We need a low driverless carrier for the pallet loop in our customers' plants. It takes one loaded pallet on its back, drives it round the hall and hands it over sideways to a fixed roller conveyor, on either side. The fork trucks doing this now cost drivers and break drums. Loads go up to 1,000 kg on 1,200 × 1,000 pallets, travelling along their 1,200 side. A fitter must be able to set it up for 1,200 × 800 pallets. The stations' rollers are 550 mm high at the top, and the first one sits 790 mm from the vehicle's centreline. A hand-over should take no more than 20 seconds.

Power and course both come from two cables in the floor, 100 mm apart, at 20 kHz. Plan on 3 kW from them and 560 V DC on board. The tightest curve is 1.5 m radius. Top speed is 1 m/s, and now and then it has to back up. The floor is smooth concrete, damp at times, and up to 15 mm out of level across the vehicle. IP20 will do for the whole machine. Keep it within 3.1 m long and 1.7 m wide, and under a tonne empty so our hoist can lift it. If the front touches somebody at full speed with a full load, it must stop before the hard body gets there. A dead vehicle must be easy to free and tow away.

We'll build about 40 a year. It's a mid-priced machine: sensible money, no luxury. We're a plant builder with a welding and sheet metal shop and some turning. There's no budget for moulds or press tools. Paint it yellow.

---

**What the load and floor ask for**

I expect about 860 kg empty, so 1,860 kg laden. Four cases size the vehicle: driving laden, a pallet crossing one side of the deck, a pallet running into its stop, and an emergency stop from 1 m/s.

**Four wheels on the floor, four corners under a crossing pallet**

Four wheels fixed to a stiff frame would leave one hanging on this floor, perhaps a driven one. So the two front castors sit on a beam that rocks ±1.12° on a 35 mm pin. Over their 1,000 mm spacing that takes up 19 mm of unevenness.

A rocking beam has a price. The vehicle then stands on a triangle, only 525 × 570/1,250 = 239 mm wide each side under the pallet's middle. With its own weight helping, it starts to lean when the pallet's centre is 239 × 1.86 = 445 mm off centre, and the deck edge drops about 9 mm in mid-transfer. Two self-locking screw jacks therefore come down on the beam at each station. The gap is 11 mm on a flat floor and 19 at full rock. Their 20 mm stroke leaves about 1 mm there for the welds' tolerance, so each gap must be measured and shimmed. I estimate 4.7 kN on a jack as it draws back, against its rated 6 kN.

**Two wheels that drive, steer and brake**

One steered drive wheel would need a slewing drive and angle sensor as well. Two fixed rear wheels steer by their difference in speed. Each has a 0.75 kW, 1,400 rpm gearmotor at 18:1, which on a 250 mm wheel gives 1.02 m/s. Rated torque is 5.1 × 18 × 0.9 = 83 N m, so the pair push with 1,330 N. Rolling at 2% takes 365 N, which leaves 0.5 m/s² for starting.

With the pallet over one side, a rear wheel carries about 6.6 kN. The 40 mm C45 axle runs in a flanged bearing on each side of the wheel, 177 mm apart. Bending is 6.6 × 177/4 = 292 N m, or about 55 MPa at the keyseat. The bearings bolt to 15 mm cheeks slotted downward, so wheel, axle and bearings drop out together.

**Staying over the cables**

Pick-ups fixed to the body would swing off the cables in a curve. Two 1.5 kW pick-ups and the guidance antenna hang instead on a carrier that pivots 800 mm ahead of the drive axle. A 1.5 m curve turns it by asin(800/1,500) = 32°; it has 45°. Two small wheels trail 60 mm behind the pivot, steer the carrier and hold a 10 mm air gap. The hub slides on its spindle, 8 mm down and 15 up. The plate is phenolic laminate, because metal beside the pick-ups would heat in the 20 kHz field.

Trailing wheels cannot steer backwards. A spring brake locks the carrier for reversing, so the vehicle backs up only along straight track.

**Rolling the pallet off**

Chain strands would have to lie under the pallet's runners, and the outer ones move 100 mm between the two widths. Rollers don't care. Seven 88.9 × 3.2 tubes at 198 mm pitch put the last one 196 mm from the station's first, so the pitch carries on across the gap. If only two rollers took the whole load at mid-span, each would see 4.9 kN × 1,485/4, or 102 MPa. An end roller that sits high at a hand-over can take it all: 204 MPa at worst, against S235's yield of 235.

A 0.55 kW, 32:1 gearmotor on the second roller gives 0.2 m/s. Its 108 N m is 2.4 kN at the roller's surface, a quarter of the load's weight. Wooden pallets usually need about 5% on rollers, which leaves plenty for rough boards and chain losses. Six loops of 10B chain link the rollers. The busiest drives five of them and, once the pallet has left the other two, pulls 108/0.0432 = 2.5 kN, against a breaking load near 22 kN. It runs next to the bearings, where it bends the journal least.

Guide cones on every second roller leave 10 mm each side of the pallet. They slide 100 mm inward for the narrow one.

**A lock that takes the blow**

A pallet overrunning at 0.2 m/s carries 20 J. Rubber buffers on three fingers hold the force to about 7.2 kN. It acts 139 mm above the stop's shaft, so the torque is 1,000 N m. No small gearmotor could hold that. A 16 mm bolt locks a quadrant 85 mm from the shaft and sees 11.8 kN, or 59 MPa in shear. The 6 N m gearmotor only swings the unlocked stop through 22°. The 50 × 5 shaft reaches about 240 MPa in bending and torsion together, which is why it is S355.

**A front deep enough to stop in on a damp floor**

Each wheel motor's 12 N m brake gives 216 N m at the wheel, 3.46 kN for the pair, or 1.86 m/s² laden. From 1 m/s that is 270 mm, plus 60 for reaction and 30 for the switch to trip: 360 mm. If the wheels skid at a friction of 0.4, I estimate 435. A short foam bumper is therefore out, and a scanner alone says nothing about someone already touched.

I use a bowed 4 mm polycarbonate strip on two spring hinges. It stands 1,047 mm ahead at the nose and 870 at the body's edges. Allowing 60 for the folded strip and hinges leaves 810, of which 720 are for braking. A bow 290 mm shorter would do on a dry floor, but it leaves only 430 to brake in and fails below a friction of about 0.31, and the hall is damp at times. This one holds down to about 0.31 × 430/720 = 0.19. Its blank is 3.18 m long, so it is cut slantwise from a 3,050 × 2,050 sheet, three to a sheet. Pushes at the nose hardly turn the hinges, so the bow also keeps two wires taut, each on a slack-wire switch.

**Frame, skin and a shop without press tools**

At 40 a year nearly everything starts as stock or flat sheet. The chassis is sawn S355 box tube and laser-cut plate, welded. The holes in its side rails, sills and tray bearers are drilled afterwards from templates. The sides and ends are 2 mm DC01, folded and powder coated yellow. Deck rails are 5 mm S235, folded and zinc plated. Axles, hubs and journals are turned. The one plastic cover is printed, since a mould would never pay.

**Power, boards and cables**

Driving takes about 2 × 0.75/0.75 = 2.0 kW, plus 0.36 kW at 24 V. The deck runs only while the vehicle stands. Power units sit on a tray in the left bay and controls with their 24 V supply on one in the right, between the ribs. The chassis is open below, so units are sealed to IP65, the output board has a cover, and each tray has a 95 mm inner wall against splashes. Braking can lift the bus to 820 V, so its switchgear is rated 1,000 V DC.

Cables cross the chassis through rings on three bars. Five cables reach the deck, all through plugs: M23 for the 400 V motor and M17 for 24 V, so they cannot be swapped.

**Building and servicing it**

The wheel sets go into the welded chassis from below, then jacks, front axle and pick-up carrier. The tested trays slide in from the sides before the skin closes them. The deck is built aside, lowered on and bolted at four feet, and the bumper comes last. A roller comes out without stripping the deck: take off the rear rail's lid, unbolt the rear bearing, slacken the front collar and lift that end about 4°. The bearing comes off over the rail, and the roller follows once its sprocket is off. One lever under the rear hatch opens both wheel brakes, and two towing eyes screw into the front.

**Check against the brief**

- Payload 1,000 kg: met against yield in axles (55 MPa of about 300), rollers (204 of 235) and stop shafts (240 of 355). Fatigue of axles and rollers, and the strength of frame and deck rails, are still to be worked out. The tyres and the drive roller's journal, bent anew at each turn, are to be tested.
- Both pallets: met. The narrow one means moving eight cones by hand.
- Stations at 550 mm, either side: met on a level floor. With 15 mm of error under the rear wheels the end roller sits 594 × 15/1,050 = 8 mm high or low, so that hand-over is to be tested.
- Hand-over in 20 s: about 16 s on the worst floor (jacks 8, pallet 7, stop 1), to be timed.
- 3 kW and 560 V: met, about 2.4 kW driving.
- 1.5 m curves: the carrier's swing is enough, 32° of 45°. Each pick-up's middle drifts 190²/3,000 = 12 mm off the cables there, so its power is to be tested.
- 1 m/s: met, 1.02.
- Backing up: met only on straight track. Is that enough for your loop? Backing round a curve would take a steering motor on the carrier.
- 15 mm floor error: met, 19 mm.
- IP20: met by sealing or covering the units.
- Length and width: met, 3.09 m and 1.52 m. Only 6 mm of length is spare, so the wires' turnbuckles must set the nose.
- Under a tonne: about 860 kg, to be weighed. Lifting points for your hoist aren't in the model yet and must be added.
- Stop before the body arrives: 435 of 810 mm at a friction of 0.4, to be tested. Missed below about 0.19; a wet or oily floor needs a lower speed. The tyres' grip on damp concrete, the long strip's sag and folding, and the 30 mm allowed for its switches to trip are to be tested.
- Free and tow: met from the front on a straight line if the carrier stood straight when the power went, missed in curves or after a stop in one. The carrier's brake stays shut without power, so its small wheels scrub then. It must get a hand release too, worked by the same lever, which then has to pull three cables. Still to be worked out are the release's height, as only 16 mm are free between this brake and the cover above it, the third cable's way to the rear, and the pull on the lever. A pallet caught half over a station can't be rolled clear by hand either, so the deck motor needs a brake with hand release.
- Mid price: not costed. Bought units and shop hours must be priced first.

The model that follows still has carrier and deck brakes without hand release. That must change before it is released.

design.py (build123d, millimetres) builds the pieces and their assembly, and ends with product, the parts list, where each made piece names the folder of its shop programs. Part 1 of 5:

FILE: design.py
"""Low pallet AGV with inductive supply, two driven rear wheels and a sideways roller deck. x right, y forward, z up."""

import math

from build123d import *


# Body
HALF_WIDTH = 700
HALF_LENGTH = 1000
BODY_TOP = 360
SKIRT_Z = 30
SHOULDER_Z = 295  # the sides lean in from here
SHOULDER_IN = 55
RIM_X = 553  # inner edge of the side panels' top flange
END_RIM = 28
SKIN = 2
SIDE_SCREW_Y = (-880, -480, 0, 480, 880)
RIM_SCREW_X = 565
END_SCREWS = [(s * x, z) for s in (1, -1) for x, z in ((455, 313), (530, 96))]
BAR_HEIGHT, BAR_DEPTH, BAR_LENGTH = 80, 25, 1388
BAR_HOLE, BAR_HOLES = 7, (1360, 50)
LOWER_BAR_Z, UPPER_BAR_Z = 80, 240
LAMP_X, LAMP_Z, LAMP_SCREWS, LAMP_LEAD = 592, 315, 90, 15
RANGER_SCREWS = 42
REAR_SENSOR_X, REAR_SENSOR_Z = 572, 170
HORN_X, HORN_Z, HORN_SCREWS = 20, 150, 72
DEVICE_HOLE = 22.5  # IEC 60947-5-1 panel hole
STOP_BUTTON_Y, OPTIC_Y = 945, 535
KEY_SWITCH_Y, DISPLAY_Y = 610, 720
MAIN_SWITCH_Y, SOCKET_Y, RESET_Y, CONTROLS_Z = 630, 760, 860, 264
AERIAL_X, AERIAL_Y, WHIP_AHEAD = 612, 890, 80
STRIP_Z, STRIP_SCREW_Z, STRIP_LENGTH, STRIP_CAP = 49, 77, 1900, 45
STRIP_LEAD, STRIP_LEAD_Y, STRIP_LEAD_Z = 16, -965, 60  # behind the rail's end; passes an M12 plug

# Top covers
COVER_HALF, COVER_T, COVER_GAP = 550, 4, 2
MID_COVER, MID_COVER_SCREW = 486, 165
END_COVER, END_COVER_Y, HATCH_HALF, NOTCH_X, NOTCH_L = 236, 851, 345, 305, 62
CORNER_W, CORNER_L, CORNER_SCREWS = COVER_HALF - HATCH_HALF - COVER_GAP, END_COVER - NOTCH_L, 120
CORNER_X, CORNER_Y = COVER_HALF - CORNER_W / 2, END_COVER_Y + NOTCH_L / 2
COVER_SCREW_X = 535
TREAD_PITCH, TREAD_L, TREAD_W, TREAD_H = 46, 22, 4, 1.5
KNOB_X, KNOB_Y = 320, 951
GLAND_X, GLAND_Y, GLAND_HOLE = 498, (CORNER_Y - 20, CORNER_Y + 20), 20.2
GLAND_D, GLAND_STUD, DECK_SOCKET_H, DECK_PLUG_H = 20, 10, 14, 36
POWER_SOCKET_H, POWER_PLUG_H = 20, 72  # M23 for the 400 V feed, M17 for 24 V

# Welded chassis
TUBE_W, TUBE_H, TUBE_WALL, RAIL_WALL, VENT = 60, 80, 4, 5, 7
PLATE, THICK_PLATE = 10, 12
FRAME_TOP = BODY_TOP - SKIN
FRAME_BOTTOM = FRAME_TOP - TUBE_H
FRAME_Z = FRAME_TOP - TUBE_H / 2
FRAME_END = HALF_LENGTH - SKIN - PLATE  # inner face of the end plates
RAIL_X = 550
CROSS_LENGTH = 2 * RAIL_X - TUBE_W
SILL_X = HALF_WIDTH - SKIN - PLATE
SILL_Z = (34, 106)
RIB_X, RIB_Y = 450, 440
CABLE_WINDOW, WINDOW_R = (638, 222, 72, 80), 15  # middle x and z, width, height
PAD_X, PAD_Y, PAD_W, PAD_L = 385, 815, 180, 190
RISER_Y, RISER_W, RISER_H, RISER_LENGTH = 760, 50, 30, 140
PAD_TOP = FRAME_TOP + RISER_H + THICK_PLATE
LEDGE_W, LEDGE_T, LEDGE_HALF = 50, 6, 510
BEARER_W, BEARER_L = 60, 220
LACING_Y, LACING_Z, LACING_W = (-75, 105, 372), 290, 25  # bars that carry the cables across
RING_X, CARRIER_RING_X, RING_DROP = 240, -120, 26
EARTH_X, EARTH_Z = 480, 190
EARTH_STUD_Y, EARTH_STUD_Z, EARTH_COLLAR = 490, 150, 2
TOW_X, TOW_Z = 300, 315  # the towing eyes are stowed inside, and screwed in from outside for use

# Traction
AXLE_Y, WHEEL_X, WHEEL_D, WHEEL_W, HUB_D = -600, 525, 250, 80, 170
AXLE_Z = WHEEL_D / 2
AXLE_D, COLLAR_D, SPACER_L = 40, 50, 24
CHEEK_T, CHEEK_GAP, WHEEL_BOX = 15, 7, 320
UCF_BOLTS, UCF_FLANGE, UCF_RING, RING_SET_IN = 102, 16, 49.2, 2  # UCF208; the four are lined up in the play of their holes before they are tightened
GEAR_W, GEAR_SHAFT_L, GEAR_PCD = 120, 140, 110
BEARING_END = WHEEL_W / 2 + SPACER_L + UCF_RING  # from the wheel's middle
GEAR_OFFSET = BEARING_END + SPACER_L + GEAR_SHAFT_L / 2
GEAR_X = WHEEL_X - GEAR_OFFSET
AXLE_END = GEAR_OFFSET + GEAR_SHAFT_L / 2
DRAW = 1  # shafts end this far short, so that the end screws clamp
BIG_KEY, SMALL_KEY = (12, 8, 50, 5), (8, 7, 40, 4)  # DIN 6885: width, height, length, depth in the shaft
HUB_KEYWAY = 3.3
AXLE_WASHER_T, LOCK_WASHER_T, END_WASHER_T = 6, 2, 4
ARM_BACK, ARM_RISE, ARM_BUSH_D, ARM_BUSH_L, LUG_H = 160, 118, 25, 16, 35
SLIP = 0.03  # off the shaft in a sliding fit
RELEASE_X, RELEASE_Z, RELEASE_SCREWS, RELEASE_SWING = 175, 290, 60, 60  # hand release of both wheel brakes, under the rear hatch

# Front axle
CASTOR_X, CASTOR_Y, CASTOR_H, CASTOR_D, CASTOR_TRAIL = 500, AXLE_Y + 1250, 195, 150, 45
CASTOR_BOLTS = (80, 105)  # castor plate 135 x 110
BEAM_LENGTH, ROCK_Z, ROCK_ANGLE = 1120, 170, 1.12
BEAM_Z = CASTOR_H + THICK_PLATE + TUBE_W / 2
PIN_D, PIN_BUSH_D, PIN_SCREWS, PIN_HEAD = 35, 39, 60, 8
BOSS_D, BOSS_L, HANGER_TUBES = 60, 126, 215
HANGER_OUT = (HANGER_TUBES - TUBE_W) / 2
HANGER_HOLE = PIN_D + 0.2  # both hangers are welded on one mandrel through these holes
# Two screw jacks come down on the beam at a station, so that the chassis stands on four corners while a pallet crosses its side.
# The driver stops each at 1 kN; a 1000 kg pallet adds up to 3.7 kN, and the jack draws back under that load with its 6 kN
JACK_X, JACK_TOP, JACK_PAD_W, JACK_SCREWS, RAM_D, RAM_FOOT, JACK_STROKE = 430, 336, 120, (70, 110), 25, 65, 20
JACK_GAP = FRAME_BOTTOM - BEAM_Z - TUBE_W / 2  # on a flat floor; each jack runs until it meets the beam, however that is rocked

# Pick-up carrier
PIVOT_Y, PIVOT_SWING, FLOAT_DOWN, FLOAT_UP = AXLE_Y + 800, 45, 8, 15
PIVOT_TUBE, PIVOT_HOLE = 110, 40  # the pad's cross tube lies so far ahead of the spindle
AIR_GAP, PICKUP_SIZE, PICKUP_H, PICKUP_Y, PICKUP_SCREWS = 10, 280, 60, 190, 200
CARRIER_Z, CARRIER_T = AIR_GAP + PICKUP_H, 15
CARRIER_TOP = CARRIER_Z + CARRIER_T
ANTENNA_SCREWS, HUB_PCD, HUB_H, HUB_RECESS = 170, 80, 106, 22
HUB_FOOT, HUB_FLAT, HUB_NECK, NIPPLE_Z = 32, 45, 28, 65
SPINDLE_D, SEAT_D, SEAT_W, BEARING_GAP = 25, 52, 15, 15  # 6205
SLIDE_PLAY = 0.1  # of the floating hub on spindle and key; leaves room for the anodising
HOUSING_H, HOUSING_FLANGE, HOUSING_SCREWS = 56, 12, (52, 96)
HOUSING_Z = FRAME_BOTTOM - PLATE - HOUSING_H
SPINDLE_FOOT = CARRIER_TOP + HUB_RECESS - FLOAT_DOWN - HOUSING_Z
SPINDLE_KEY_Z, RECESS_D = -60, 38
# The idlers steer the carrier only while they trail. A spring brake, open only going forward, holds it for reversing (straight, 0.3 m/s)
BRAKE_D, BRAKE_H, BRAKE_PCD, BRAKE_FLANGE, BRAKE_HUB, BRAKE_KEY = 148, 63.9, 132, 9, 25, (8, 7, 18, 4)
POST_R, POST_D, POST_L, BUFFER_D, BUFFER_H = 110, 20, 165, 30, 40
BUFFER_ANGLE = math.radians(PIVOT_SWING) + 2 * math.asin((POST_D + BUFFER_D) / 4 / POST_R)
BUFFERS = [(s * POST_R * math.sin(BUFFER_ANGLE), POST_R * math.cos(BUFFER_ANGLE)) for s in (1, -1)]
IDLER_D, IDLER_SHOULDER = 80, 30
IDLER_Y = -HUB_FLAT - IDLER_SHOULDER / 2
# Both idlers hang on one rocker: a bump under either lifts the hub only 60 from its 84 long guide
ROCKER_SIZE, ROCKER_Z, ROCKER_BUSH_D, ROCKER_SWING = 25, CARRIER_TOP + 20, 16, 3.05
BLOCK_X, BLOCK_W, BLOCK_H, BLOCK_SCREWS = 170, 40, 70, 20

# Load: pallet to EN 13698-2; all guide cones slide 100 inward for a 1200 x 800 pallet to EN 13698-1
PALLET_L, PALLET_W, PALLET_H, PALLET_Y = 1200, 1000, 144, 80
DRUM_D, DRUM_H, DRUM_PITCH, DRUM_ROWS = 396, 415, 400, (-110, 340)

# Roller deck
TRANSFER_Z = 550
DECK_HALF, DECK_Y, DECK_T, DECK_R = 675, 820, 5, 6
FOOT_T, FOOT_W, FOOT_H, FOOT_OUT, FOOT_BOLT_X, FOOT_BOLT_OUT = 5, 120, 90, 85, 60, 50
FOOT_HOLE, FOOT_WASHER = 18, (30, 13, 6)  # 3 each way for the weldments' tolerance; DIN 7349
DECK_BOTTOM = PAD_TOP + FOOT_T
REAR_RAIL_W, REAR_RAIL_TOP = 75, 556
FRONT_WEB_Y, FRONT_RAIL_W = 665, 150
REAR_WEB_Y = DECK_T - DECK_Y
ROLLER_D, ROLLER_WALL, ROLLERS, ROLLER_Y = 88.9, 3.2, 7, (-740, 645)
ROLLER_Z = TRANSFER_Z - ROLLER_D / 2
FRONT_RAIL_TOP = ROLLER_Z + ARM_RISE - LUG_H
CHAIN_PITCH, CHAIN_ROLLER, TEETH, CHAIN_LINKS = 15.875, 10.16, 17, 42  # ISO 606 10B-1
PITCH_R = CHAIN_PITCH / 2 / math.sin(math.pi / TEETH)
CHAIN_RUN = (CHAIN_LINKS - TEETH) / 2
ROLLER_PITCH = math.floor(CHAIN_RUN * CHAIN_PITCH)  # 0.4 short, for the chains' slack
ROLLER_X = [(i - ROLLERS // 2) * ROLLER_PITCH for i in range(ROLLERS)]
BETWEEN_X = [x + ROLLER_PITCH / 2 for x in ROLLER_X[:-1]]
# A sprung shoe under each chain lifts its lower run when that is the slack one, and sinks to its seat when it pulls. At 2% wear the run still clears the lock solenoid
TENSIONER_SIZE, TENSIONER_SCREWS, TENSIONER_IN, SHOE_SIZE, SHOE_SEAT, SHOE_TRAVEL = (64, 14, 42), 52, 10, (40, 9), 3, 25
DRIVEN = 1  # the roller that carries the gearmotor, counted from 0 at the left
JOURNAL_D, JOURNAL_BODY, JOURNAL_IN = 25, 30, 185
DRIVE_BODY, DRIVE_NECK = 40, 20  # the gearmotor's journal is thicker where it is welded, and necked to pass the stop's quadrant
PLUG_L, PLUG_IN = 15, (5, 165)  # two plugs far apart keep each journal true to its tube
OVAL_BOLTS, OVAL_FLANGE, OVAL_RING = 99, 12, 34  # PCJT25
FRONT_SHOULDER_Y = FRONT_WEB_Y + DECK_T + RING_SET_IN
REAR_SHOULDER_Y = REAR_WEB_Y + RING_SET_IN + OVAL_RING
SPROCKET_L, SPROCKET_ROWS, DRIVE_SLEEVE = 60, (18, 48), 70
SPROCKET_Y = FRONT_SHOULDER_Y + OVAL_RING
CHAIN_Y = [SPROCKET_Y + SPROCKET_ROWS[(i - DRIVEN) % 2] for i in range(ROLLERS - 1)]  # the chain that drives five rollers runs next to the bearings
DECK_GEAR_Y = SPROCKET_Y + SPROCKET_L + DRIVE_SLEEVE + GEAR_SHAFT_L / 2
ARM_SPACER = 25
GUIDE_OPENING, GUIDE_D, GUIDE_CONE, GUIDE_L = PALLET_W + 20, 128, 35, 55
TIE_X, TIE_Z, TIE_W, TIE_H, TIE_WALL, TIE_PLATE, TIE_SCREWS = 298, 443, 60, 40, 3, 8, 96
TIE_LENGTH = FRONT_WEB_Y - REAR_WEB_Y - 2 * TIE_PLATE
# The rear rail's top is a screwed lid. With it off, a rear bearing unbolted and the front collar slack, the roller lifts 4 degrees about its
# self-aligning front bearing (and swings up to 35 past a hood), and the rear one comes off over the web.
# Without its sprocket the roller follows; an end roller needs its stop open
LID_T, LID_LUG, LID_LUG_T, LID_SCREW_IN = 3, (40, 45), 6, 30
LID_Z = REAR_RAIL_TOP - LID_T
HOOD_X, HOOD_Z, HOOD_W, HOOD_H, HOOD_L, HOOD_WALL = (-648, -315, 315, 648), 575, 50, 100, 95, 3
BEAM_HEIGHT = TRANSFER_Z + 15
REFLECTOR, REFLECTOR_Z = (50, 40), TRANSFER_Z + 7  # the light spot is 130 across there, so the cells need no aiming
CELL_SCREWS = [(25, -28), (55, 22)]  # from the hood's front end, and over its middle
JUNCTION_X, JUNCTION_Z, JUNCTION_SCREWS, JUNCTION_LUG = 0, 492, 272, -42
GUARD_SCREW_X, GUARD_SCREW_Y = (-640, -220, 220, 640), 800
DRIVE_SLOT, SLOT_COVER_W, SLOT_COVER_SCREWS = 40, 70, 170

# Pallet stops. Each shaft lies between the last two rollers, 53 clear of both, and its three fingers reach round under the end roller.
# Open, they lie 17 under the transfer height and inside the contact strip; a station's first roller lies 790 from the middle.
#. If 1000 kg does overrun at 0.2 m/s, the rubber buffers hold the blow
# to 7.2 kN (1000 N m at the shaft), and a bolt takes it; the motor only swings the stop
STOP_X, STOP_Z, STOP_SWING, STOP_FACE_X = (ROLLER_X[-1] + ROLLER_X[-2]) / 2, 433, 22, PALLET_L / 2 + 23
FINGER_PITCH, FINGER_GAP, FINGER_HUB, FINGER_BUFFER = 370, 5, 70, (40, 30)  # one finger meets each runner of either pallet
FINGER_BUFFER_Z = TRANSFER_Z + 22
STOP_TUBE_D, STOP_TUBE_WALL, STOP_TUBE_L, STOP_D, STOP_BUSH_D, WELD_PLAY = 50, 5, 1400, 20, 23, 0.4
STOP_END_GAP, STUB_RECESS, STUB_IN, STUB_L, STUB_PLAY = 2, 4, 80, 12, 0.1  # the long seat keeps each stub within 0.3 degrees of the tube
STOP_FRONT_Y, STOP_REAR_Y = FRONT_WEB_Y - STOP_END_GAP, REAR_WEB_Y + STOP_END_GAP
STOP_MOTOR_SCREW, STOP_MOTOR_SHAFT, STOP_SOCKET, STOP_SCREW_IN, STOP_LEAD_X = (17, 12), 10, 38, 18, 600
# The gearmotor hangs on the stub and follows it as the tube bows. Its torque arm floats clear of the web, with a slot on a shoulder screw
STOP_ARM, STOP_ARM_T, STOP_ARM_GAP, STOP_ARM_PLAY = 60, 4, 2, 0.3
ANCHOR_D, ANCHOR_L, ANCHOR_THREAD = 6, 10, (5, 9.5)  # ISO 7379
BOLT_ARM, BOLT_D, BOLT_STROKE, BOLT_PLAY, SOLENOID_SCREW = 85, 16, 10, 1, (18, 9)
QUADRANT_R, QUADRANT_SPARE = 103, 11  # degrees beyond the bolt at either end of the swing

BUMPER_Z, BUMPER_H, BUMPER_T = 152, 225, 4
HINGE_OUT, HINGE_FLARE, HINGE_SWING = 22, 22, 60  # a push at a corner folds that end inward and splays the other
HINGE_SCREW_X, HINGE_SCREW_Z, CLAMP_AT, CLAMP_W, CLAMP_T, LEAF_T = 45, (-80, 0, 80), 50, 60, 3, 6
LEAF_SCREW_Z = (-80, 80)
BUMPER_LEG, FLARE_R, BUMPER_SIDE, CORNER_R, BOW_ANGLE, BUMPER_LINK, BUMPER_NOSE = 65, 300, 490, 260, 20, 10, 100
SWITCH_X, SWITCH_SCREWS = 645, 20
# The bow's bends are formed flatter than they sit, and pull two wires in a V with 9 N each (6 MPa in the strip; 6 N once it has relaxed by 30%).
# Each wire pulls in line with its switch's plunger, against 2 N. A push anywhere on the front is to slacken one within 30 and open its switch
BOW_PRELOAD = {FLARE_R: 10, CORNER_R: 45}  # radius of the bend: degrees
WIRE_RISE = 60  # the wires pull above the strip's middle, which holds its nose up
WIRE_Z = BUMPER_Z + WIRE_RISE
WIRE_ANGLE, WIRE_STROKE, WIRE_EYE, NOSE_EYE = 15, 5, 36, 32
WIRE_BEND_X, WIRE_FOOT, WIRE_BRACKET_H, WIRE_SCREW_IN, WIRE_SCREWS = 210, 40, 50, 27, 30

# Electrical trays
TRAY_X, TRAY_Z, TRAY_W, TRAY_L, TRAY_T = 555, 112, 250, 850, 4
TRAY_SCREWS, TRAY_LIP, SPLASH_WALL = (170, 784), 22, 95
MODULE_L, MODULE_SCREWS, PLUG_ROW, PLUG_PITCH, PLUG_H = 180, 200, 8, 21, 10
MODULES = {  # name: side, places along y, width, height
    "Inverter": (-1, (-320, -225, -130), 80, 95),
    "Contactor": (-1, (-45,), 75, 85),
    "Regulator": (-1, (140,), 260, 95),
    "Braking resistor": (-1, (330,), 55, 35),
    "Converter": (1, (-300,), 110, 60),
    "Buffer": (1, (-190,), 80, 90),
    "Safety controller": (1, (-100,), 70, 90),
    "PLC": (1, (0,), 100, 75),
    "Stop driver": (1, (90,), 50, 45),
    "Safety relay": (1, (145,), 40, 45),
    "Radio": (1, (330,), 60, 40),
}
BOARD_Y, BOARD_SIZE, BOARD_SCREWS, BOARD_T, STANDOFF = 225, (130, 80), (118, 68), 1.6, 10
BOARD_PLUGS = {"supply": (-42, -28), "inputs": (42, -28), "rear": (-42, 28), "front": (42, 28)}
BOARD_COVER, BOARD_COVER_H, BOARD_COVER_SCREWS, GROMMET_HOLE = (140, 90), 35, 150, 12
HUB_BOX_Z, HUB_BOX_SCREWS, PORTS, PORT_PITCH, PORT_ROW = 72, 320, 10, 28, 12
READER_X, READER_OUT, READER_TOP, READER_SCREWS, BRACKET_T, BRACKET_SCREW_Z = 330, 60, 65, 60, 3, 100

UP, DOWN, RIGHT, LEFT, AHEAD, BACK = (0, 0, 1), (0, 0, -1), (1, 0, 0), (-1, 0, 0), (0, 1, 0), (0, -1, 0)
SIDES = (1, -1)
STANDING = (Align.CENTER, Align.CENTER, Align.MIN)
CLEAR = {3: 3.4, 4: 4.5, 5: 5.5, 6: 6.6, 8: 9, 10: 11, 12: 13.5}
THREAD_PITCH = {3: 0.5, 4: 0.7, 5: 0.8, 6: 1, 8: 1.25, 10: 1.5, 12: 1.75, 14: 2, 17: 1, 20: 1.5, 22: 1.5, 23: 1}


def at(origin, z=UP, x=None):
    """A place by its origin and the ways of its z and x axes."""
    return Location(Plane(origin, x_dir=x or (AHEAD if Vector(z).X else RIGHT), z_dir=z))


def on_shoulder(side, y):
    """A place in the middle of the side panel's sloping shoulder."""
    return at((side * (HALF_WIDTH - SHOULDER_IN / 2), y, (SHOULDER_Z + BODY_TOP) / 2), (side * (BODY_TOP - SHOULDER_Z), 0, SHOULDER_IN))


def grid(dx, dy, x=0, y=0):
    """Two or four points about x, y."""
    return [(x + i * dx / 2, y + j * dy / 2) for i in (SIDES if dx else (0,)) for j in (SIDES if dy else (0,))]


def circle_of_four(d):
    return grid(d / math.sqrt(2), d / math.sqrt(2))


def diagonal(dx, dy):
    return [(k * dx, k * dy) for k in SIDES]


def block(x0, x1, y0, y1, z0, z1, mode=Mode.ADD):
    with Locations(((x0 + x1) / 2, (y0 + y1) / 2, (z0 + z1) / 2)):
        Box(abs(x1 - x0), abs(y1 - y0), abs(z1 - z0), mode=mode)


def rods(d, length, starts=((0, 0, 0),), way=UP, mode=Mode.ADD):
    with Locations(*[at(p, way) for p in starts]):
        Cylinder(d / 2, length, align=STANDING, mode=mode)


def drill(d, depth, starts=((0, 0, 0),), way=UP):
    rods(d, depth, starts, way, Mode.SUBTRACT)


def holes(d, points=((0, 0),)):
    """Through holes along z."""
    with Locations(*points):
        Hole(d / 2)


def outline(points, corner=0, plane=Plane.XY):
    with BuildSketch(plane, mode=Mode.PRIVATE) as sketch:
        with BuildLine():
            Polyline(*points, close=True)
        make_face()
        if corner:
            fillet(sketch.vertices(), corner)
    return sketch.sketch


def slab(w, h, corner, z0, z1, middles=((0, 0),), mode=Mode.ADD):
    """Rounded rectangles, extruded along z."""
    with BuildSketch(Plane.XY.offset(z0), mode=Mode.PRIVATE) as sketch:
        with Locations(*middles):
            RectangleRounded(w, h, corner)
    extrude(sketch.sketch, amount=z1 - z0, mode=mode)


def hexagon(flats, z0, z1, mode=Mode.ADD):
    with BuildSketch(Plane.XY.offset(z0), mode=Mode.PRIVATE) as sketch:
        RegularPolygon(flats / 2, 6, major_radius=False)
    extrude(sketch.sketch, amount=z1 - z0, mode=mode)


def turned(profile):
    """Revolves a half section of (radius, z) about z."""
    revolve(outline(profile, plane=Plane.XZ), Axis.Z)


def ring_profile(outer, inner, length, edge=0.5):
    a, b = inner / 2, outer / 2
    return [(a + edge, 0), (b - edge, 0), (b, edge), (b, length - edge), (b - edge, length), (a + edge, length), (a, length - edge), (a, edge)]


def keyseat(key, shaft_d, z):
    """A closed keyway on the +x side of a shaft."""
    width, _, length, depth = key
    with BuildSketch(Plane((shaft_d / 2 - depth, 0, z), x_dir=UP, z_dir=RIGHT), mode=Mode.PRIVATE) as sketch:
        SlotOverall(length, width)
    extrude(sketch.sketch, amount=depth + 1, mode=Mode.SUBTRACT)


def keyway(key, bore_d, z0, z1):
    block(0, bore_d / 2 + HUB_KEYWAY, -key[0] / 2, key[0] / 2, z0, z1, Mode.SUBTRACT)


def box_section(w, h, wall):
    with BuildSketch(mode=Mode.PRIVATE) as sketch:
        RectangleRounded(w, h, 2 * wall)
        RectangleRounded(w - 2 * wall, h - 2 * wall, wall, mode=Mode.SUBTRACT)
    return sketch.sketch


def folded(points, t, radius, plane):
    """Section of a folded sheet. The points follow its outer face, turning left at each bend."""
    outer = [Vector(*p) for p in points]
    normals = [Vector(0, 0, 1).cross((b - a).normalized()) for a, b in zip(outer, outer[1:])]
    mitres = [normals[0], *((m + n) / (1 + m.dot(n)) for m, n in zip(normals, normals[1:])), normals[-1]]
    inner = [p + m * t for p, m in zip(outer, mitres)]
    with BuildSketch(plane, mode=Mode.PRIVATE) as sketch:
        with BuildLine():
            Polyline(*outer, *inner[::-1], close=True)
        make_face()
        for corners, r in ((inner[1:-1], radius), (outer[1:-1], radius + t)):
            fillet([v for v in sketch.vertices() if any((Vector(v) - c).length < 0.01 for c in corners)], r)
    return sketch.sketch


# ---------------------------------------------------------------- chassis
# Tubes run along their own z. Upright plates lie in their own xy, with y the height over the floor.

MID_COVER_Y = [i * (MID_COVER + COVER_GAP) for i in (-1, 0, 1)]
COVER_SCREW_Y = [y + s * MID_COVER_SCREW for y in MID_COVER_Y for s in SIDES] + [s * CORNER_Y + k * CORNER_SCREWS / 2 for s in SIDES for k in SIDES]
CROSS_Y = (AXLE_Y - WHEEL_BOX / 2, AXLE_Y + WHEEL_BOX / 2, PIVOT_Y + PIVOT_TUBE, CASTOR_Y - HANGER_TUBES / 2, CASTOR_Y + HANGER_TUBES / 2)


def make_side_rail():
    with BuildPart() as rail:
        extrude(box_section(TUBE_W, TUBE_H, RAIL_WALL), amount=FRAME_END, both=True)
        drill(5, 2 * RAIL_WALL, [(RIM_SCREW_X - RAIL_X, TUBE_H / 2, y) for y in SIDE_SCREW_Y], BACK)
        drill(5, 2 * RAIL_WALL, [(COVER_SCREW_X - RAIL_X, TUBE_H / 2, y) for y in COVER_SCREW_Y], BACK)
    return rail.part


def make_cross_tube():
    with BuildPart() as tube:
        extrude(box_section(TUBE_W, TUBE_H, TUBE_WALL), amount=CROSS_LENGTH / 2, both=True)
        drill(VENT, 2 * TUBE_WALL, [(0, -TUBE_H / 2, CROSS_LENGTH / 3)], AHEAD)
    return tube.part


def end_plate_blank():
    """What both end plates share: outline, windows and the holes of panel, lamps, ranger and distributor."""
    half = [(HALF_WIDTH - 3, SILL_Z[0]), (HALF_WIDTH - 3, SHOULDER_Z - 3), (HALF_WIDTH - SHOULDER_IN - 2, FRAME_TOP - 3)]
    with BuildPart() as plate:
        extrude(outline(half + [(-x, z) for x, z in half[::-1]]), amount=PLATE)
        slab(290, 140, 20, 0, PLATE, [(0, 180)], Mode.SUBTRACT)
        slab(270, 120, 20, 0, PLATE, grid(680, 0, y=190), Mode.SUBTRACT)
        holes(6, END_SCREWS)
        holes(4, [p for s in SIDES for p in grid(LAMP_SCREWS, 0, s * LAMP_X, LAMP_Z)] + grid(RANGER_SCREWS, 0, y=LAMP_Z))
        holes(15, grid(2 * (LAMP_X + LAMP_LEAD), 0, y=LAMP_Z) + [(0, LAMP_Z)])
        holes(5, grid(HUB_BOX_SCREWS, 0, y=HUB_BOX_Z))
    return plate.part


def make_rear_plate():
    with BuildPart() as plate:
        add(end_plate_blank())
        holes(40, grid(2 * REAR_SENSOR_X, 0, y=REAR_SENSOR_Z))
        holes(6, grid(0, RELEASE_SCREWS, RELEASE_X, RELEASE_Z))
    return plate.part


HINGE_HOLES = [(s * (HALF_WIDTH - HINGE_SCREW_X), BUMPER_Z + z) for s in SIDES for z in LEAF_SCREW_Z]
SWITCH_HOLES = grid(2 * SWITCH_X, SWITCH_SCREWS, y=BUMPER_Z)
SWITCH_LEADS = grid(2 * (SWITCH_X - 20), 0, y=BUMPER_Z)
TOW_HOLES = grid(2 * TOW_X, 0, y=TOW_Z)
WIRE_HOLES = grid(2 * (WIRE_BEND_X - WIRE_SCREW_IN), WIRE_SCREWS, y=WIRE_Z)


def make_front_plate():
    with BuildPart() as plate:
        add(end_plate_blank())
        holes(6, HINGE_HOLES + grid(READER_SCREWS, 0, -READER_X, BRACKET_SCREW_Z))
        holes(4, SWITCH_HOLES)
        holes(5, WIRE_HOLES)
        holes(15, SWITCH_LEADS)
        holes(12, TOW_HOLES)
    return plate.part


def make_rib():
    x, z, w, h = CABLE_WINDOW
    with BuildPart() as rib:
        extrude(outline([(RIB_X, 45), (SILL_X, 45), (SILL_X, FRAME_BOTTOM), (RIB_X - 40, FRAME_BOTTOM), (RIB_X - 40, 255), (RIB_X, 170)]), amount=PLATE / 2, both=True)
        slab(w, h, WINDOW_R, -PLATE, PLATE, [(x, z)], Mode.SUBTRACT)
        holes(6, [(EARTH_X, EARTH_Z)])
    return rib.part


def make_lacing_bar():
    with BuildPart() as bar:
        Box(LACING_W, PLATE, CROSS_LENGTH)
        drill(5, PLATE, [(0, PLATE / 2, s * RING_X) for s in SIDES], BACK)
    return bar.part


def make_cheek():
    """Carries one axle bearing; the wheel set comes up through the slot. Origin on the axle."""
    half = (WHEEL_BOX - PLATE) / 2
    with BuildPart() as cheek:
        with BuildSketch():
            Polygon((-half, -70), (half, -70), (half, 135), (-half, 135), align=None)
            with Locations((0, -50)):
                SlotCenterToCenter(100, COLLAR_D + 6, rotation=90, mode=Mode.SUBTRACT)
        extrude(amount=CHEEK_T)
        holes(14, grid(UCF_BOLTS, UCF_BOLTS))
    return cheek.part


def make_sill():
    with BuildPart() as sill:
        block(-FRAME_END, FRAME_END, *SILL_Z, 0, PLATE)
        holes(6, [(y, STRIP_SCREW_Z) for y in SIDE_SCREW_Y])
        holes(26, grid(UCF_BOLTS, 0, AXLE_Y, AXLE_Z - UCF_BOLTS / 2))  # for the driver
        holes(STRIP_LEAD, [(STRIP_LEAD_Y, STRIP_LEAD_Z)])
    return sill.part


def make_tray_bearer():
    """Origin in the middle of the edge that is welded to the rib."""
    with BuildPart() as bearer:
        block(-BEARER_L / 2, BEARER_L / 2, 0, BEARER_W, 0, PLATE)
        holes(6, grid(TRAY_SCREWS[0], 0, y=RIB_Y - PLATE / 2 - TRAY_SCREWS[1] / 2))
    return bearer.part


def make_cover_ledge():
    with BuildPart() as ledge:
        block(-LEDGE_HALF, LEDGE_HALF, 0, LEDGE_W, 0, LEDGE_T)
        holes(6, grid(2 * KNOB_X, 0, y=FRAME_END - KNOB_Y))
    return ledge.part


def make_riser():
    with BuildPart() as riser:
        extrude(box_section(RISER_W, RISER_H, TUBE_WALL), amount=RISER_LENGTH / 2, both=True)
    return riser.part


def make_deck_pad():
    with BuildPart() as pad:
        slab(PAD_W, PAD_L, 10, 0, THICK_PLATE)
        holes(12, grid(FOOT_BOLT_X, 0, y=PAD_Y - DECK_Y - FOOT_BOLT_OUT))
    return pad.part


def make_torque_lug():
    with BuildPart() as lug:
        with BuildSketch():
            Circle(20)
            Rectangle(40, LUG_H, align=(Align.CENTER, Align.MIN))
        extrude(amount=THICK_PLATE)
        holes(12)
    return lug.part


def make_deck_lug():
    return make_torque_lug()


BRAKE_HOLES = [(BRAKE_PCD / 2 * math.sin(k * math.tau / 3), BRAKE_PCD / 2 * math.cos(k * math.tau / 3)) for k in range(3)]


def make_pivot_pad():
    with BuildPart() as pad:
        slab(230, 230, 15, 0, PLATE, [(0, 35)])
        holes(PIVOT_HOLE)
        holes(8, grid(*HOUSING_SCREWS) + BUFFERS)
        holes(6, BRAKE_HOLES)
    return pad.part


def make_jack_pad():
    with BuildPart() as pad:
        slab(JACK_PAD_W, 2 * HANGER_OUT, 5, 0, THICK_PLATE)
        holes(8, grid(*JACK_SCREWS))
    return pad.part


def make_hanger():
    """Origin on the rocking pin."""
    top = FRAME_TOP - 20 - ROCK_Z
    with BuildPart() as hanger:
        extrude(outline([(-45, -45), (45, -45), (100, top - 70), (100, top), (-100, top), (-100, top - 70)], 10), amount=THICK_PLATE)
        holes(HANGER_HOLE)
        holes(8, grid(PIN_SCREWS, 0))
    return hanger.part


# ---------------------------------------------------------------- skin

def side_panel_blank(hand):
    """A side panel as it lies on the right; the left one (hand -1) is turned end for end."""
    section = [(HALF_WIDTH, SKIRT_Z), (HALF_WIDTH, SHOULDER_Z), (HALF_WIDTH - SHOULDER_IN, BODY_TOP), (RIM_X, BODY_TOP)]
    with BuildPart() as panel:
        extrude(folded(section, SKIN, SKIN, Plane.XZ), amount=HALF_LENGTH - SKIN - 0.5, both=True)
        drill(CLEAR[5], SKIN, [(RIM_SCREW_X, y, BODY_TOP) for y in SIDE_SCREW_Y], DOWN)
        drill(CLEAR[6], SKIN, [(HALF_WIDTH, y, STRIP_SCREW_Z) for y in SIDE_SCREW_Y], LEFT)
        drill(STRIP_LEAD, SKIN, [(HALF_WIDTH, hand * STRIP_LEAD_Y, STRIP_LEAD_Z)], LEFT)
        with Locations(*[on_shoulder(1, s * y) for s in SIDES for y in (STOP_BUTTON_Y, OPTIC_Y)]):
            Hole(DEVICE_HOLE / 2, 2 * SKIN)
    return panel.part


def make_left_panel():
    with BuildPart() as panel:
        add(side_panel_blank(-1))
    return panel.part


def make_right_panel():
    with BuildPart() as panel:
        add(side_panel_blank(1))
        with Locations(on_shoulder(1, KEY_SWITCH_Y), on_shoulder(1, DISPLAY_Y)):
            Hole(DEVICE_HOLE / 2, 2 * SKIN)
        drill(DEVICE_HOLE, SKIN, [(HALF_WIDTH, y, CONTROLS_Z) for y in (MAIN_SWITCH_Y, SOCKET_Y, RESET_Y)], LEFT)
        drill(DEVICE_HOLE, SKIN, [(AERIAL_X, AERIAL_Y, BODY_TOP)], DOWN)
    return panel.part


def end_panel_blank():
    """An end panel; its outer face lies at y = 0 and looks toward -y."""
    flange = RIM_X - COVER_GAP
    with BuildPart() as panel:
        extrude(folded([(END_RIM, BODY_TOP), (0, BODY_TOP), (0, SKIRT_Z)], SKIN, SKIN, Plane.YZ), amount=flange, both=True)
        wing = [(flange, SKIRT_Z), (HALF_WIDTH, SKIRT_Z), (HALF_WIDTH, SHOULDER_Z), (HALF_WIDTH - SHOULDER_IN, BODY_TOP), (flange + 3, BODY_TOP), (flange + 3, BODY_TOP - 7), (flange, BODY_TOP - 7)]
        for s in SIDES:
            extrude(outline([(s * x, z) for x, z in wing], plane=Plane.XZ), amount=SKIN, dir=AHEAD)
        panel_holes(CLEAR[6], END_SCREWS)
        panel_holes(CLEAR[4], [p for s in SIDES for p in grid(LAMP_SCREWS, 0, s * LAMP_X, LAMP_Z)] + grid(RANGER_SCREWS, 0, y=LAMP_Z))
        panel_holes(15, grid(2 * (LAMP_X + LAMP_LEAD), 0, y=LAMP_Z) + [(0, LAMP_Z)])
    return panel.part


def panel_holes(d, points):
    drill(d, SKIN, [(x, 0, z) for x, z in points], AHEAD)


def make_rear_panel():
    with BuildPart() as panel:
        add(end_panel_blank())
        panel_holes(DEVICE_HOLE, grid(2 * REAR_SENSOR_X, 0, y=REAR_SENSOR_Z))
        panel_holes(CLEAR[5], grid(HORN_SCREWS, 0, HORN_X, HORN_Z))
    return panel.part


def make_front_panel():
    with BuildPart() as panel:
        add(end_panel_blank())
        panel_holes(CLEAR[6], HINGE_HOLES)
        panel_holes(CLEAR[4], SWITCH_HOLES)
        panel_holes(15, SWITCH_LEADS)
        panel_holes(CLEAR[5], WIRE_HOLES)
        panel_holes(26, grid(2 * (WIRE_BEND_X + WIRE_SEAT / WIRE_WING.X), 0, y=WIRE_Z))
        panel_holes(CLEAR[12], TOW_HOLES)
    return panel.part


def make_upper_bar():
    section = [(0, BAR_HEIGHT / 2), (-BAR_DEPTH, BAR_HEIGHT / 2), (-BAR_DEPTH, -BAR_HEIGHT / 2), (0, -BAR_HEIGHT / 2)]
    with BuildPart() as bar:
        extrude(folded(section, SKIN, SKIN, Plane.YZ), amount=BAR_LENGTH / 2, both=True)
        drill(BAR_HOLE, SKIN, [(x, -BAR_DEPTH, z) for x, z in grid(*BAR_HOLES)], AHEAD)
    return bar.part


def make_lower_bar():
    with BuildPart() as bar:
        add(make_upper_bar())
        drill(15, SKIN, [(x, -BAR_DEPTH, z - LOWER_BAR_Z) for x, z in END_SCREWS[1::2]], AHEAD)  # for the panel's lower screws
    return bar.part


def tread_pattern(columns, rows, keep=lambda x, y: True):
    """The lozenges of a tread cover: x, y and angle."""
    cells = [((i - (columns - 1) / 2) * TREAD_PITCH, (j - (rows - 1) / 2) * TREAD_PITCH, 45 if (i + j) % 2 else 135) for j in range(rows) for i in range(columns)]
    return [cell for cell in cells if keep(*cell[:2])]


MID_TREAD = tread_pattern(23, 10)
END_TREAD = tread_pattern(14, 4, lambda x, y: y < 50 or abs(x) < NOTCH_X - TREAD_L)
CORNER_TREAD = tread_pattern(4, 3, lambda x, y: x < GLAND_X - CORNER_X)
MID_COVER_HOLES = grid(2 * COVER_SCREW_X, 2 * MID_COVER_SCREW)
CORNER_HOLES = grid(0, CORNER_SCREWS, COVER_SCREW_X - CORNER_X)
KNOB_HOLES = grid(2 * KNOB_X, 0, y=END_COVER_Y - KNOB_Y)
GLAND_HOLES = [(GLAND_X - CORNER_X, y - CORNER_Y) for y in GLAND_Y]


def tread_plate(width, length, pattern, screws=()):
    """The rolled tread pattern is embossed"""
    with BuildPart() as lozenge:
        with BuildSketch():
            Rectangle(TREAD_L + 2 * TREAD_H, TREAD_W + 2 * TREAD_H)
        extrude(amount=TREAD_H, taper=45)
    with BuildPart() as plate:
        Box(width, length, COVER_T, align=STANDING)
        for x, y in screws:
            with Locations((x, y, COVER_T)):
                CounterSinkHole(CLEAR[5] / 2, 5.6, counter_sink_angle=90)
        for z, mode in ((COVER_T, Mode.ADD), (0, Mode.SUBTRACT)):
            with Locations(*[Location((x, y, z), angle) for x, y, angle in pattern]):
                add(lozenge.part, mode=mode)
    return plate.part


def make_mid_cover():
    return tread_plate(2 * COVER_HALF, MID_COVER, MID_TREAD, MID_COVER_HOLES)


def make_end_cover():
    """A hatch: no cable passes it, and it slides out under the deck once its two knobs are off."""
    with BuildPart() as cover:
        add(tread_plate(2 * HATCH_HALF, END_COVER, END_TREAD))
        for s in SIDES:
            block(s * NOTCH_X, s * HATCH_HALF, END_COVER / 2 - NOTCH_L, END_COVER / 2, 0, COVER_T, Mode.SUBTRACT)
        holes(CLEAR[6], KNOB_HOLES)
    return cover.part


def make_corner_cover():
    with BuildPart() as cover:
        add(tread_plate(CORNER_W, CORNER_L, CORNER_TREAD, CORNER_HOLES))
        holes(GLAND_HOLE, GLAND_HOLES)
    return cover.part


STRIP_RAIL = [(0, -17), (9, -17), (9, -7), (7, -7), (7, -14), (3, -14), (3, 14), (7, 14), (7, 7), (9, 7), (9, 17), (3, 17), (3, 36), (7, 36), (7, 39), (0, 39)]
STRIP_RAIL_BACK = 3


def make_strip_rail():
    with BuildPart() as rail:
        extrude(outline(STRIP_RAIL), amount=STRIP_LENGTH / 2, both=True)
        drill(CLEAR[6], STRIP_RAIL_BACK, [(0, STRIP_SCREW_Z - STRIP_Z, y) for y in SIDE_SCREW_Y], RIGHT)
    return rail.part


# ---------------------------------------------------------------- bumper

HINGE_Y = HALF_LENGTH + HINGE_OUT


def bumper_path():
    """The strip's inner face, from the right hinge to the nose: (length, radius) of each stretch, its start and its heading."""
    flare, bow = math.radians(HINGE_FLARE), math.radians(BOW_ANGLE)
    along, out = Vector(math.sin(flare), math.cos(flare)), Vector(math.cos(flare), -math.sin(flare))
    start = Vector(HALF_WIDTH, 0) + along * (CLAMP_AT - CLAMP_W / 2) + out * LEAF_T / 2
    left = (start + along * BUMPER_LEG - out * FLARE_R).X + FLARE_R - CORNER_R * (1 - math.sin(bow)) - BUMPER_LINK * math.cos(bow)
    bow_r = (left - BUMPER_NOSE / 2) / math.sin(bow)
    return [(BUMPER_LEG, 0), (FLARE_R * flare, FLARE_R), (BUMPER_SIDE, 0), (CORNER_R * (math.pi / 2 - bow), CORNER_R),
            (BUMPER_LINK, 0), (bow_r * bow, bow_r), (BUMPER_NOSE / 2, 0)], start, along


def bumper_face(out):
    """Half of the strip's outline, so far outside its inner face."""
    stretches, point, heading = bumper_path()
    point += heading.cross(Vector(UP)) * out
    with BuildLine(mode=Mode.PRIVATE) as path:
        for length, radius in stretches:
            edge = JernArc(point, heading, radius + out, math.degrees(length / radius)) if radius else Line(point, point + heading * length)
            point, heading = edge @ 1, edge % 1
    return path.line, point


NOSE_Y = bumper_face(0)[1].Y
LEAF = Rot(0, 0, -HINGE_FLARE) * at((0, CLAMP_AT, 0), RIGHT)  # middle of a hinge's moving leaf, z outward


def make_bumper_strip():
    _, start, heading = bumper_path()
    with BuildPart() as strip:
        with BuildSketch():
            with BuildLine():
                add([bumper_face(0)[0], bumper_face(BUMPER_T)[0]])
                Line(start, start + heading.cross(Vector(UP)) * BUMPER_T)
                Line(bumper_face(0)[1], bumper_face(BUMPER_T)[1])
            make_face()
        extrude(amount=BUMPER_H / 2, both=True)
        with Locations(*[Pos(HALF_WIDTH, 0, z) * LEAF for z in HINGE_SCREW_Z]):
            Hole(CLEAR[6] / 2, 10)
        mirror(about=Plane.YZ)
        drill(CLEAR[8], BUMPER_T + 2, [(0, NOSE_Y - 1, WIRE_RISE)], AHEAD)
    return strip.part


def make_clamp_plate():
    with BuildPart() as plate:
        slab(CLAMP_W, BUMPER_H, 4, 0, CLAMP_T)
        holes(CLEAR[6], [(0, z) for z in HINGE_SCREW_Z])
    return plate.part


WIRE_WING = Vector(RIGHT).rotate(Axis.Z, WIRE_ANGLE)
WIRE_SEAT = Vector(-WIRE_BEND_X, HINGE_OUT + NOSE_Y - NOSE_EYE).dot(WIRE_WING)  # so far along the wing the switch points at the nose's eye
WIRE_SWITCH_PLACE = Rot(0, 0, WIRE_ANGLE) * at((WIRE_SEAT, SKIN, 0), AHEAD)


def make_wire_bracket():
    """Its wing stands square to the wire. Origin at the bend, on the front panel"""
    with BuildPart() as bracket:
        extrude(folded([(-WIRE_FOOT, 0), (0, 0), WIRE_WING * round(WIRE_SEAT + 22)], SKIN, SKIN, Plane.XY), amount=WIRE_BRACKET_H / 2, both=True)
        drill(CLEAR[5], SKIN, [(-WIRE_SCREW_IN, 0, s * WIRE_SCREWS / 2) for s in SIDES], AHEAD)
        with Locations(WIRE_SWITCH_PLACE):
            Hole(DEVICE_HOLE / 2, 2 * SKIN)
    return bracket.part


# ---------------------------------------------------------------- traction

def axle_profile():
    """Origin at the wheel's middle, z outward."""
    r, collar = (AXLE_D - SLIP) / 2, COLLAR_D / 2
    inner, outer, a, b = DRAW - AXLE_END, BEARING_END - DRAW, -WHEEL_W / 2 - SPACER_L, -WHEEL_W / 2
    return [(0, inner), (r - 1, inner), (r, inner + 1), (r, a), (collar, a), (collar, b), (r, b), (r, outer - 1), (r - 1, outer), (0, outer)]


AXLE_KEYS, AXLE_TAP = (0, -GEAR_OFFSET), 30
END_TAP = 22


def make_axle():
    with BuildPart() as axle:
        turned(axle_profile())
        for z in AXLE_KEYS:
            keyseat(BIG_KEY, AXLE_D, z)
        drill(12, AXLE_TAP, [(0, 0, DRAW - AXLE_END)])
        drill(12, AXLE_TAP, [(0, 0, BEARING_END - DRAW)], DOWN)
    return axle.part


WHEEL_HUB = ring_profile(HUB_D + 0.1, AXLE_D, WHEEL_W, 1)  # 0.3 tight: the band's bore is sold 0.2 under the size drawn
AXLE_SPACER = ring_profile(COLLAR_D, AXLE_D + 0.5, SPACER_L)  # the outer one is faced or shimmed to suit the welded cheeks
AXLE_WASHER = ring_profile(COLLAR_D, CLEAR[12], AXLE_WASHER_T)
END_WASHER = ring_profile(33, CLEAR[8], END_WASHER_T)


def revolved(profile):
    with BuildPart() as piece:
        turned(profile)
    return piece.part


def make_wheel_hub():
    with BuildPart() as hub:
        turned(WHEEL_HUB)
        keyway(BIG_KEY, AXLE_D, 0, WHEEL_W)
    return hub.part


def make_axle_spacer():
    return revolved(AXLE_SPACER)


def make_axle_washer():
    return revolved(AXLE_WASHER)


def make_end_washer():
    return revolved(END_WASHER)


def make_torque_arm():
    reach = math.hypot(ARM_BACK, ARM_RISE)
    with BuildPart() as arm:
        with BuildSketch():
            Circle(GEAR_PCD / 2 + 15)
            with Locations((-ARM_BACK / 2, ARM_RISE / 2)):
                SlotCenterToCenter(reach, 48, rotation=-math.degrees(math.atan2(ARM_RISE, ARM_BACK)))
        extrude(amount=PLATE / 2, both=True)
        holes(66)
        holes(CLEAR[8], circle_of_four(GEAR_PCD))
        holes(ARM_BUSH_D, [(-ARM_BACK, ARM_RISE)])
    return arm.part


# ---------------------------------------------------------------- front axle

def make_beam():
    with BuildPart() as beam:
        extrude(box_section(TUBE_H, TUBE_W, TUBE_WALL), amount=BEAM_LENGTH / 2, both=True)
    return beam.part


def make_saddle():
    top = BEAM_Z + 14 - ROCK_Z
    with BuildPart() as saddle:
        extrude(outline([(-35, -48), (35, -48), (130, top - 40), (130, top), (-130, top), (-130, top - 40)], 10), amount=PLATE)
        holes(BOSS_D + 0.4)
    return saddle.part


def make_castor_pad():
    with BuildPart() as pad:
        slab(116, 144, 10, 0, THICK_PLATE)
        holes(CLEAR[12], grid(*CASTOR_BOLTS))
    return pad.part


BEAM_BOSS = ring_profile(BOSS_D, PIN_BUSH_D, BOSS_L, 1)


def make_beam_boss():
    return revolved(BEAM_BOSS)


def rocking_pin_profile():
    r, tip = (PIN_D - 0.1) / 2, -2 * HANGER_OUT - 4
    return [(0, tip), (r - 1, tip), (r, tip + 3), (r, 0), (39, 0), (39, PIN_HEAD - 1), (38, PIN_HEAD), (0, PIN_HEAD)]


def make_rocking_pin():
    with BuildPart() as pin:
        turned(rocking_pin_profile())
        holes(CLEAR[8], grid(PIN_SCREWS, 0))
    return pin.part


# ---------------------------------------------------------------- pick-up carrier

def housing_profile():
    seat, under = (SEAT_D - 0.01) / 2, HOUSING_H - HOUSING_FLANGE  # K7
    lower, upper = SEAT_W + 0.2, SEAT_W + BEARING_GAP
    return [(seat + 1, 0), (35, 0), (36, 1), (36, under), (66, under), (66, HOUSING_H - 1), (65, HOUSING_H), (seat + 1, HOUSING_H),
            (seat + 1, upper + SEAT_W + 2), (seat, upper + SEAT_W), (seat, upper), (seat - 3, upper), (seat - 3, lower), (seat, lower), (seat, 1)]


def make_pivot_housing():
    with BuildPart() as housing:
        turned(housing_profile())
        holes(CLEAR[8], grid(*HOUSING_SCREWS))
    return housing.part


SPINDLE_TOP = FRAME_BOTTOM + BRAKE_FLANGE + BRAKE_HUB - HOUSING_Z
BRAKE_KEY_Z = SPINDLE_TOP - BRAKE_HUB / 2 - DRAW

def spindle_profile():
    """Origin at the shoulder under the lower bearing. The carrier's hub floats on the lower end."""
    seat, slide, top, collar = SPINDLE_D / 2, (SPINDLE_D - SLIDE_PLAY) / 2, SPINDLE_TOP - DRAW, CARRIER_TOP + HUB_H + FLOAT_UP - HOUSING_Z
    return [(0, SPINDLE_FOOT), (slide - 1, SPINDLE_FOOT), (slide, SPINDLE_FOOT + 1), (slide, collar), (16, collar), (16, 0), (seat, 0), (seat, top - 1), (seat - 1, top), (0, top)]


def make_spindle():
    with BuildPart() as spindle:
        turned(spindle_profile())
        keyseat(SMALL_KEY, SPINDLE_D, SPINDLE_KEY_Z)
        keyseat(BRAKE_KEY, SPINDLE_D, BRAKE_KEY_Z)
        drill(8, END_TAP, [(0, 0, SPINDLE_FOOT)])
        drill(8, END_TAP, [(0, 0, SPINDLE_TOP - DRAW)], DOWN)
    return spindle.part


BEARING_SPACER = ring_profile(32, SPINDLE_D + 0.5, BEARING_GAP)


def make_bearing_spacer():
    return revolved(BEARING_SPACER)


def carrier_hub_profile():
    bore = SPINDLE_D / 2
    return [(RECESS_D / 2, 0), (48, 0), (49, 1), (49, HUB_FOOT), (HUB_NECK, HUB_FOOT), (HUB_NECK, HUB_H - 1), (HUB_NECK - 1, HUB_H),
            (bore + 1, HUB_H), (bore, HUB_H - 1), (bore, HUB_RECESS), (RECESS_D / 2, HUB_RECESS)]


SLIDING_KEY = (SMALL_KEY[0] + SLIDE_PLAY, *SMALL_KEY[1:])
BLOCK_TAP = 20


def make_carrier_hub():
    with BuildPart() as hub:
        turned(carrier_hub_profile())
        keyway(SLIDING_KEY, SPINDLE_D, 0, HUB_H)
        block(-HUB_FLAT, HUB_FLAT, -2 * HUB_FLAT, -HUB_FLAT, 0, HUB_FOOT, Mode.SUBTRACT)
        drill(10, END_TAP, [(0, -HUB_FLAT, ROCKER_Z - CARRIER_TOP)], AHEAD)
        drill(6, BLOCK_TAP, [(x, y, 0) for x, y in circle_of_four(HUB_PCD)])
        drill(6, HUB_NECK, [(0, -HUB_NECK, NIPPLE_Z)], AHEAD)
    return hub.part


PICKUP_HOLES = [p for s in SIDES for p in grid(PICKUP_SCREWS, PICKUP_SCREWS, y=s * PICKUP_Y)]
ANTENNA_LEAD_X, ANTENNA_SEAT, LEAD_HOLE = 115, 15, 22
CARRIER_SUNK = {6: circle_of_four(HUB_PCD), 8: [(0, POST_R)]}
LEAD_HOLES = grid(0, 2 * PICKUP_Y) + [(ANTENNA_LEAD_X, 0)]


def make_carrier_plate():
    with BuildPart() as plate:
        slab(PICKUP_SIZE, 2 * PICKUP_Y + PICKUP_SIZE, 15, 0, CARRIER_T)
        holes(CLEAR[8], PICKUP_HOLES)
        holes(6, grid(ANTENNA_SCREWS, 0))
        holes(LEAD_HOLE, LEAD_HOLES)
        holes(RECESS_D)
        holes(5, [(CARRIER_RING_X, 0)])
        for d, points in CARRIER_SUNK.items():
            with Locations(*[at((x, y, 0), DOWN) for x, y in points]):
                CounterSinkHole(CLEAR[d] / 2, 1.12 * d, counter_sink_angle=90)
    return plate.part


def make_stop_post():
    with BuildPart() as post:
        rods(POST_D, POST_L)
        drill(8, END_TAP)
    return post.part


BLOCK_SCREW_X = [s * BLOCK_X + k * BLOCK_SCREWS / 2 for s in SIDES for k in SIDES]


def make_idler_rocker():
    """Cut from square bar along z; y is up."""
    with BuildPart() as rocker:
        Box(ROCKER_SIZE, ROCKER_SIZE, 2 * BLOCK_X + BLOCK_W)
        drill(ROCKER_BUSH_D, ROCKER_SIZE, [(ROCKER_SIZE / 2, 0, 0)], LEFT)
        drill(CLEAR[6], ROCKER_SIZE, [(0, ROCKER_SIZE / 2, x) for x in BLOCK_SCREW_X], BACK)
    return rocker.part


def make_idler_block():
    """Hangs under the rocker; its top lies at z = 0."""
    with BuildPart() as piece:
        Box(BLOCK_W, ROCKER_SIZE, BLOCK_H, align=(Align.CENTER, Align.CENTER, Align.MAX))
        drill(10, END_TAP, [(BLOCK_W / 2, 0, IDLER_D / 2 - ROCKER_Z + ROCKER_SIZE / 2)], LEFT)
        drill(6, BLOCK_TAP, [(x, y, 0) for x, y in grid(BLOCK_SCREWS, 0)], DOWN)
    return piece.part


# ---------------------------------------------------------------- roller deck

def web_holes(d, points):
    drill(d, DECK_T, [(x, 0, z) for x, z in points], AHEAD)


OVAL_HOLES = [p for x in ROLLER_X for p in grid(OVAL_BOLTS, 0, x, ROLLER_Z)]
TIE_HOLES = [p for s in SIDES for p in grid(TIE_SCREWS, 0, s * TIE_X, TIE_Z)]
ANCHOR_HOLES = grid(2 * STOP_X, 0, y=STOP_Z + STOP_ARM)
BOLT_HOLES = grid(2 * (STOP_X - BOLT_ARM), 0, y=STOP_Z)
SOLENOID_HOLES = [(bolt + x, z - y) for bolt, z in BOLT_HOLES for x, y in diagonal(*SOLENOID_SCREW)]
SLOT_COVER_HOLES = grid(SLOT_COVER_SCREWS, 0, ROLLER_X[DRIVEN], GUARD_SCREW_Y)
TENSIONER_SPOTS = [(x - math.copysign(TENSIONER_IN, x), y) for x, y in zip(BETWEEN_X, CHAIN_Y)]
TENSIONER_HOLES = [p for spot in TENSIONER_SPOTS for p in grid(TENSIONER_SCREWS, 0, *spot)]
JUNCTION_HOLES = grid(JUNCTION_SCREWS, 0, JUNCTION_X, JUNCTION_Z + JUNCTION_LUG)
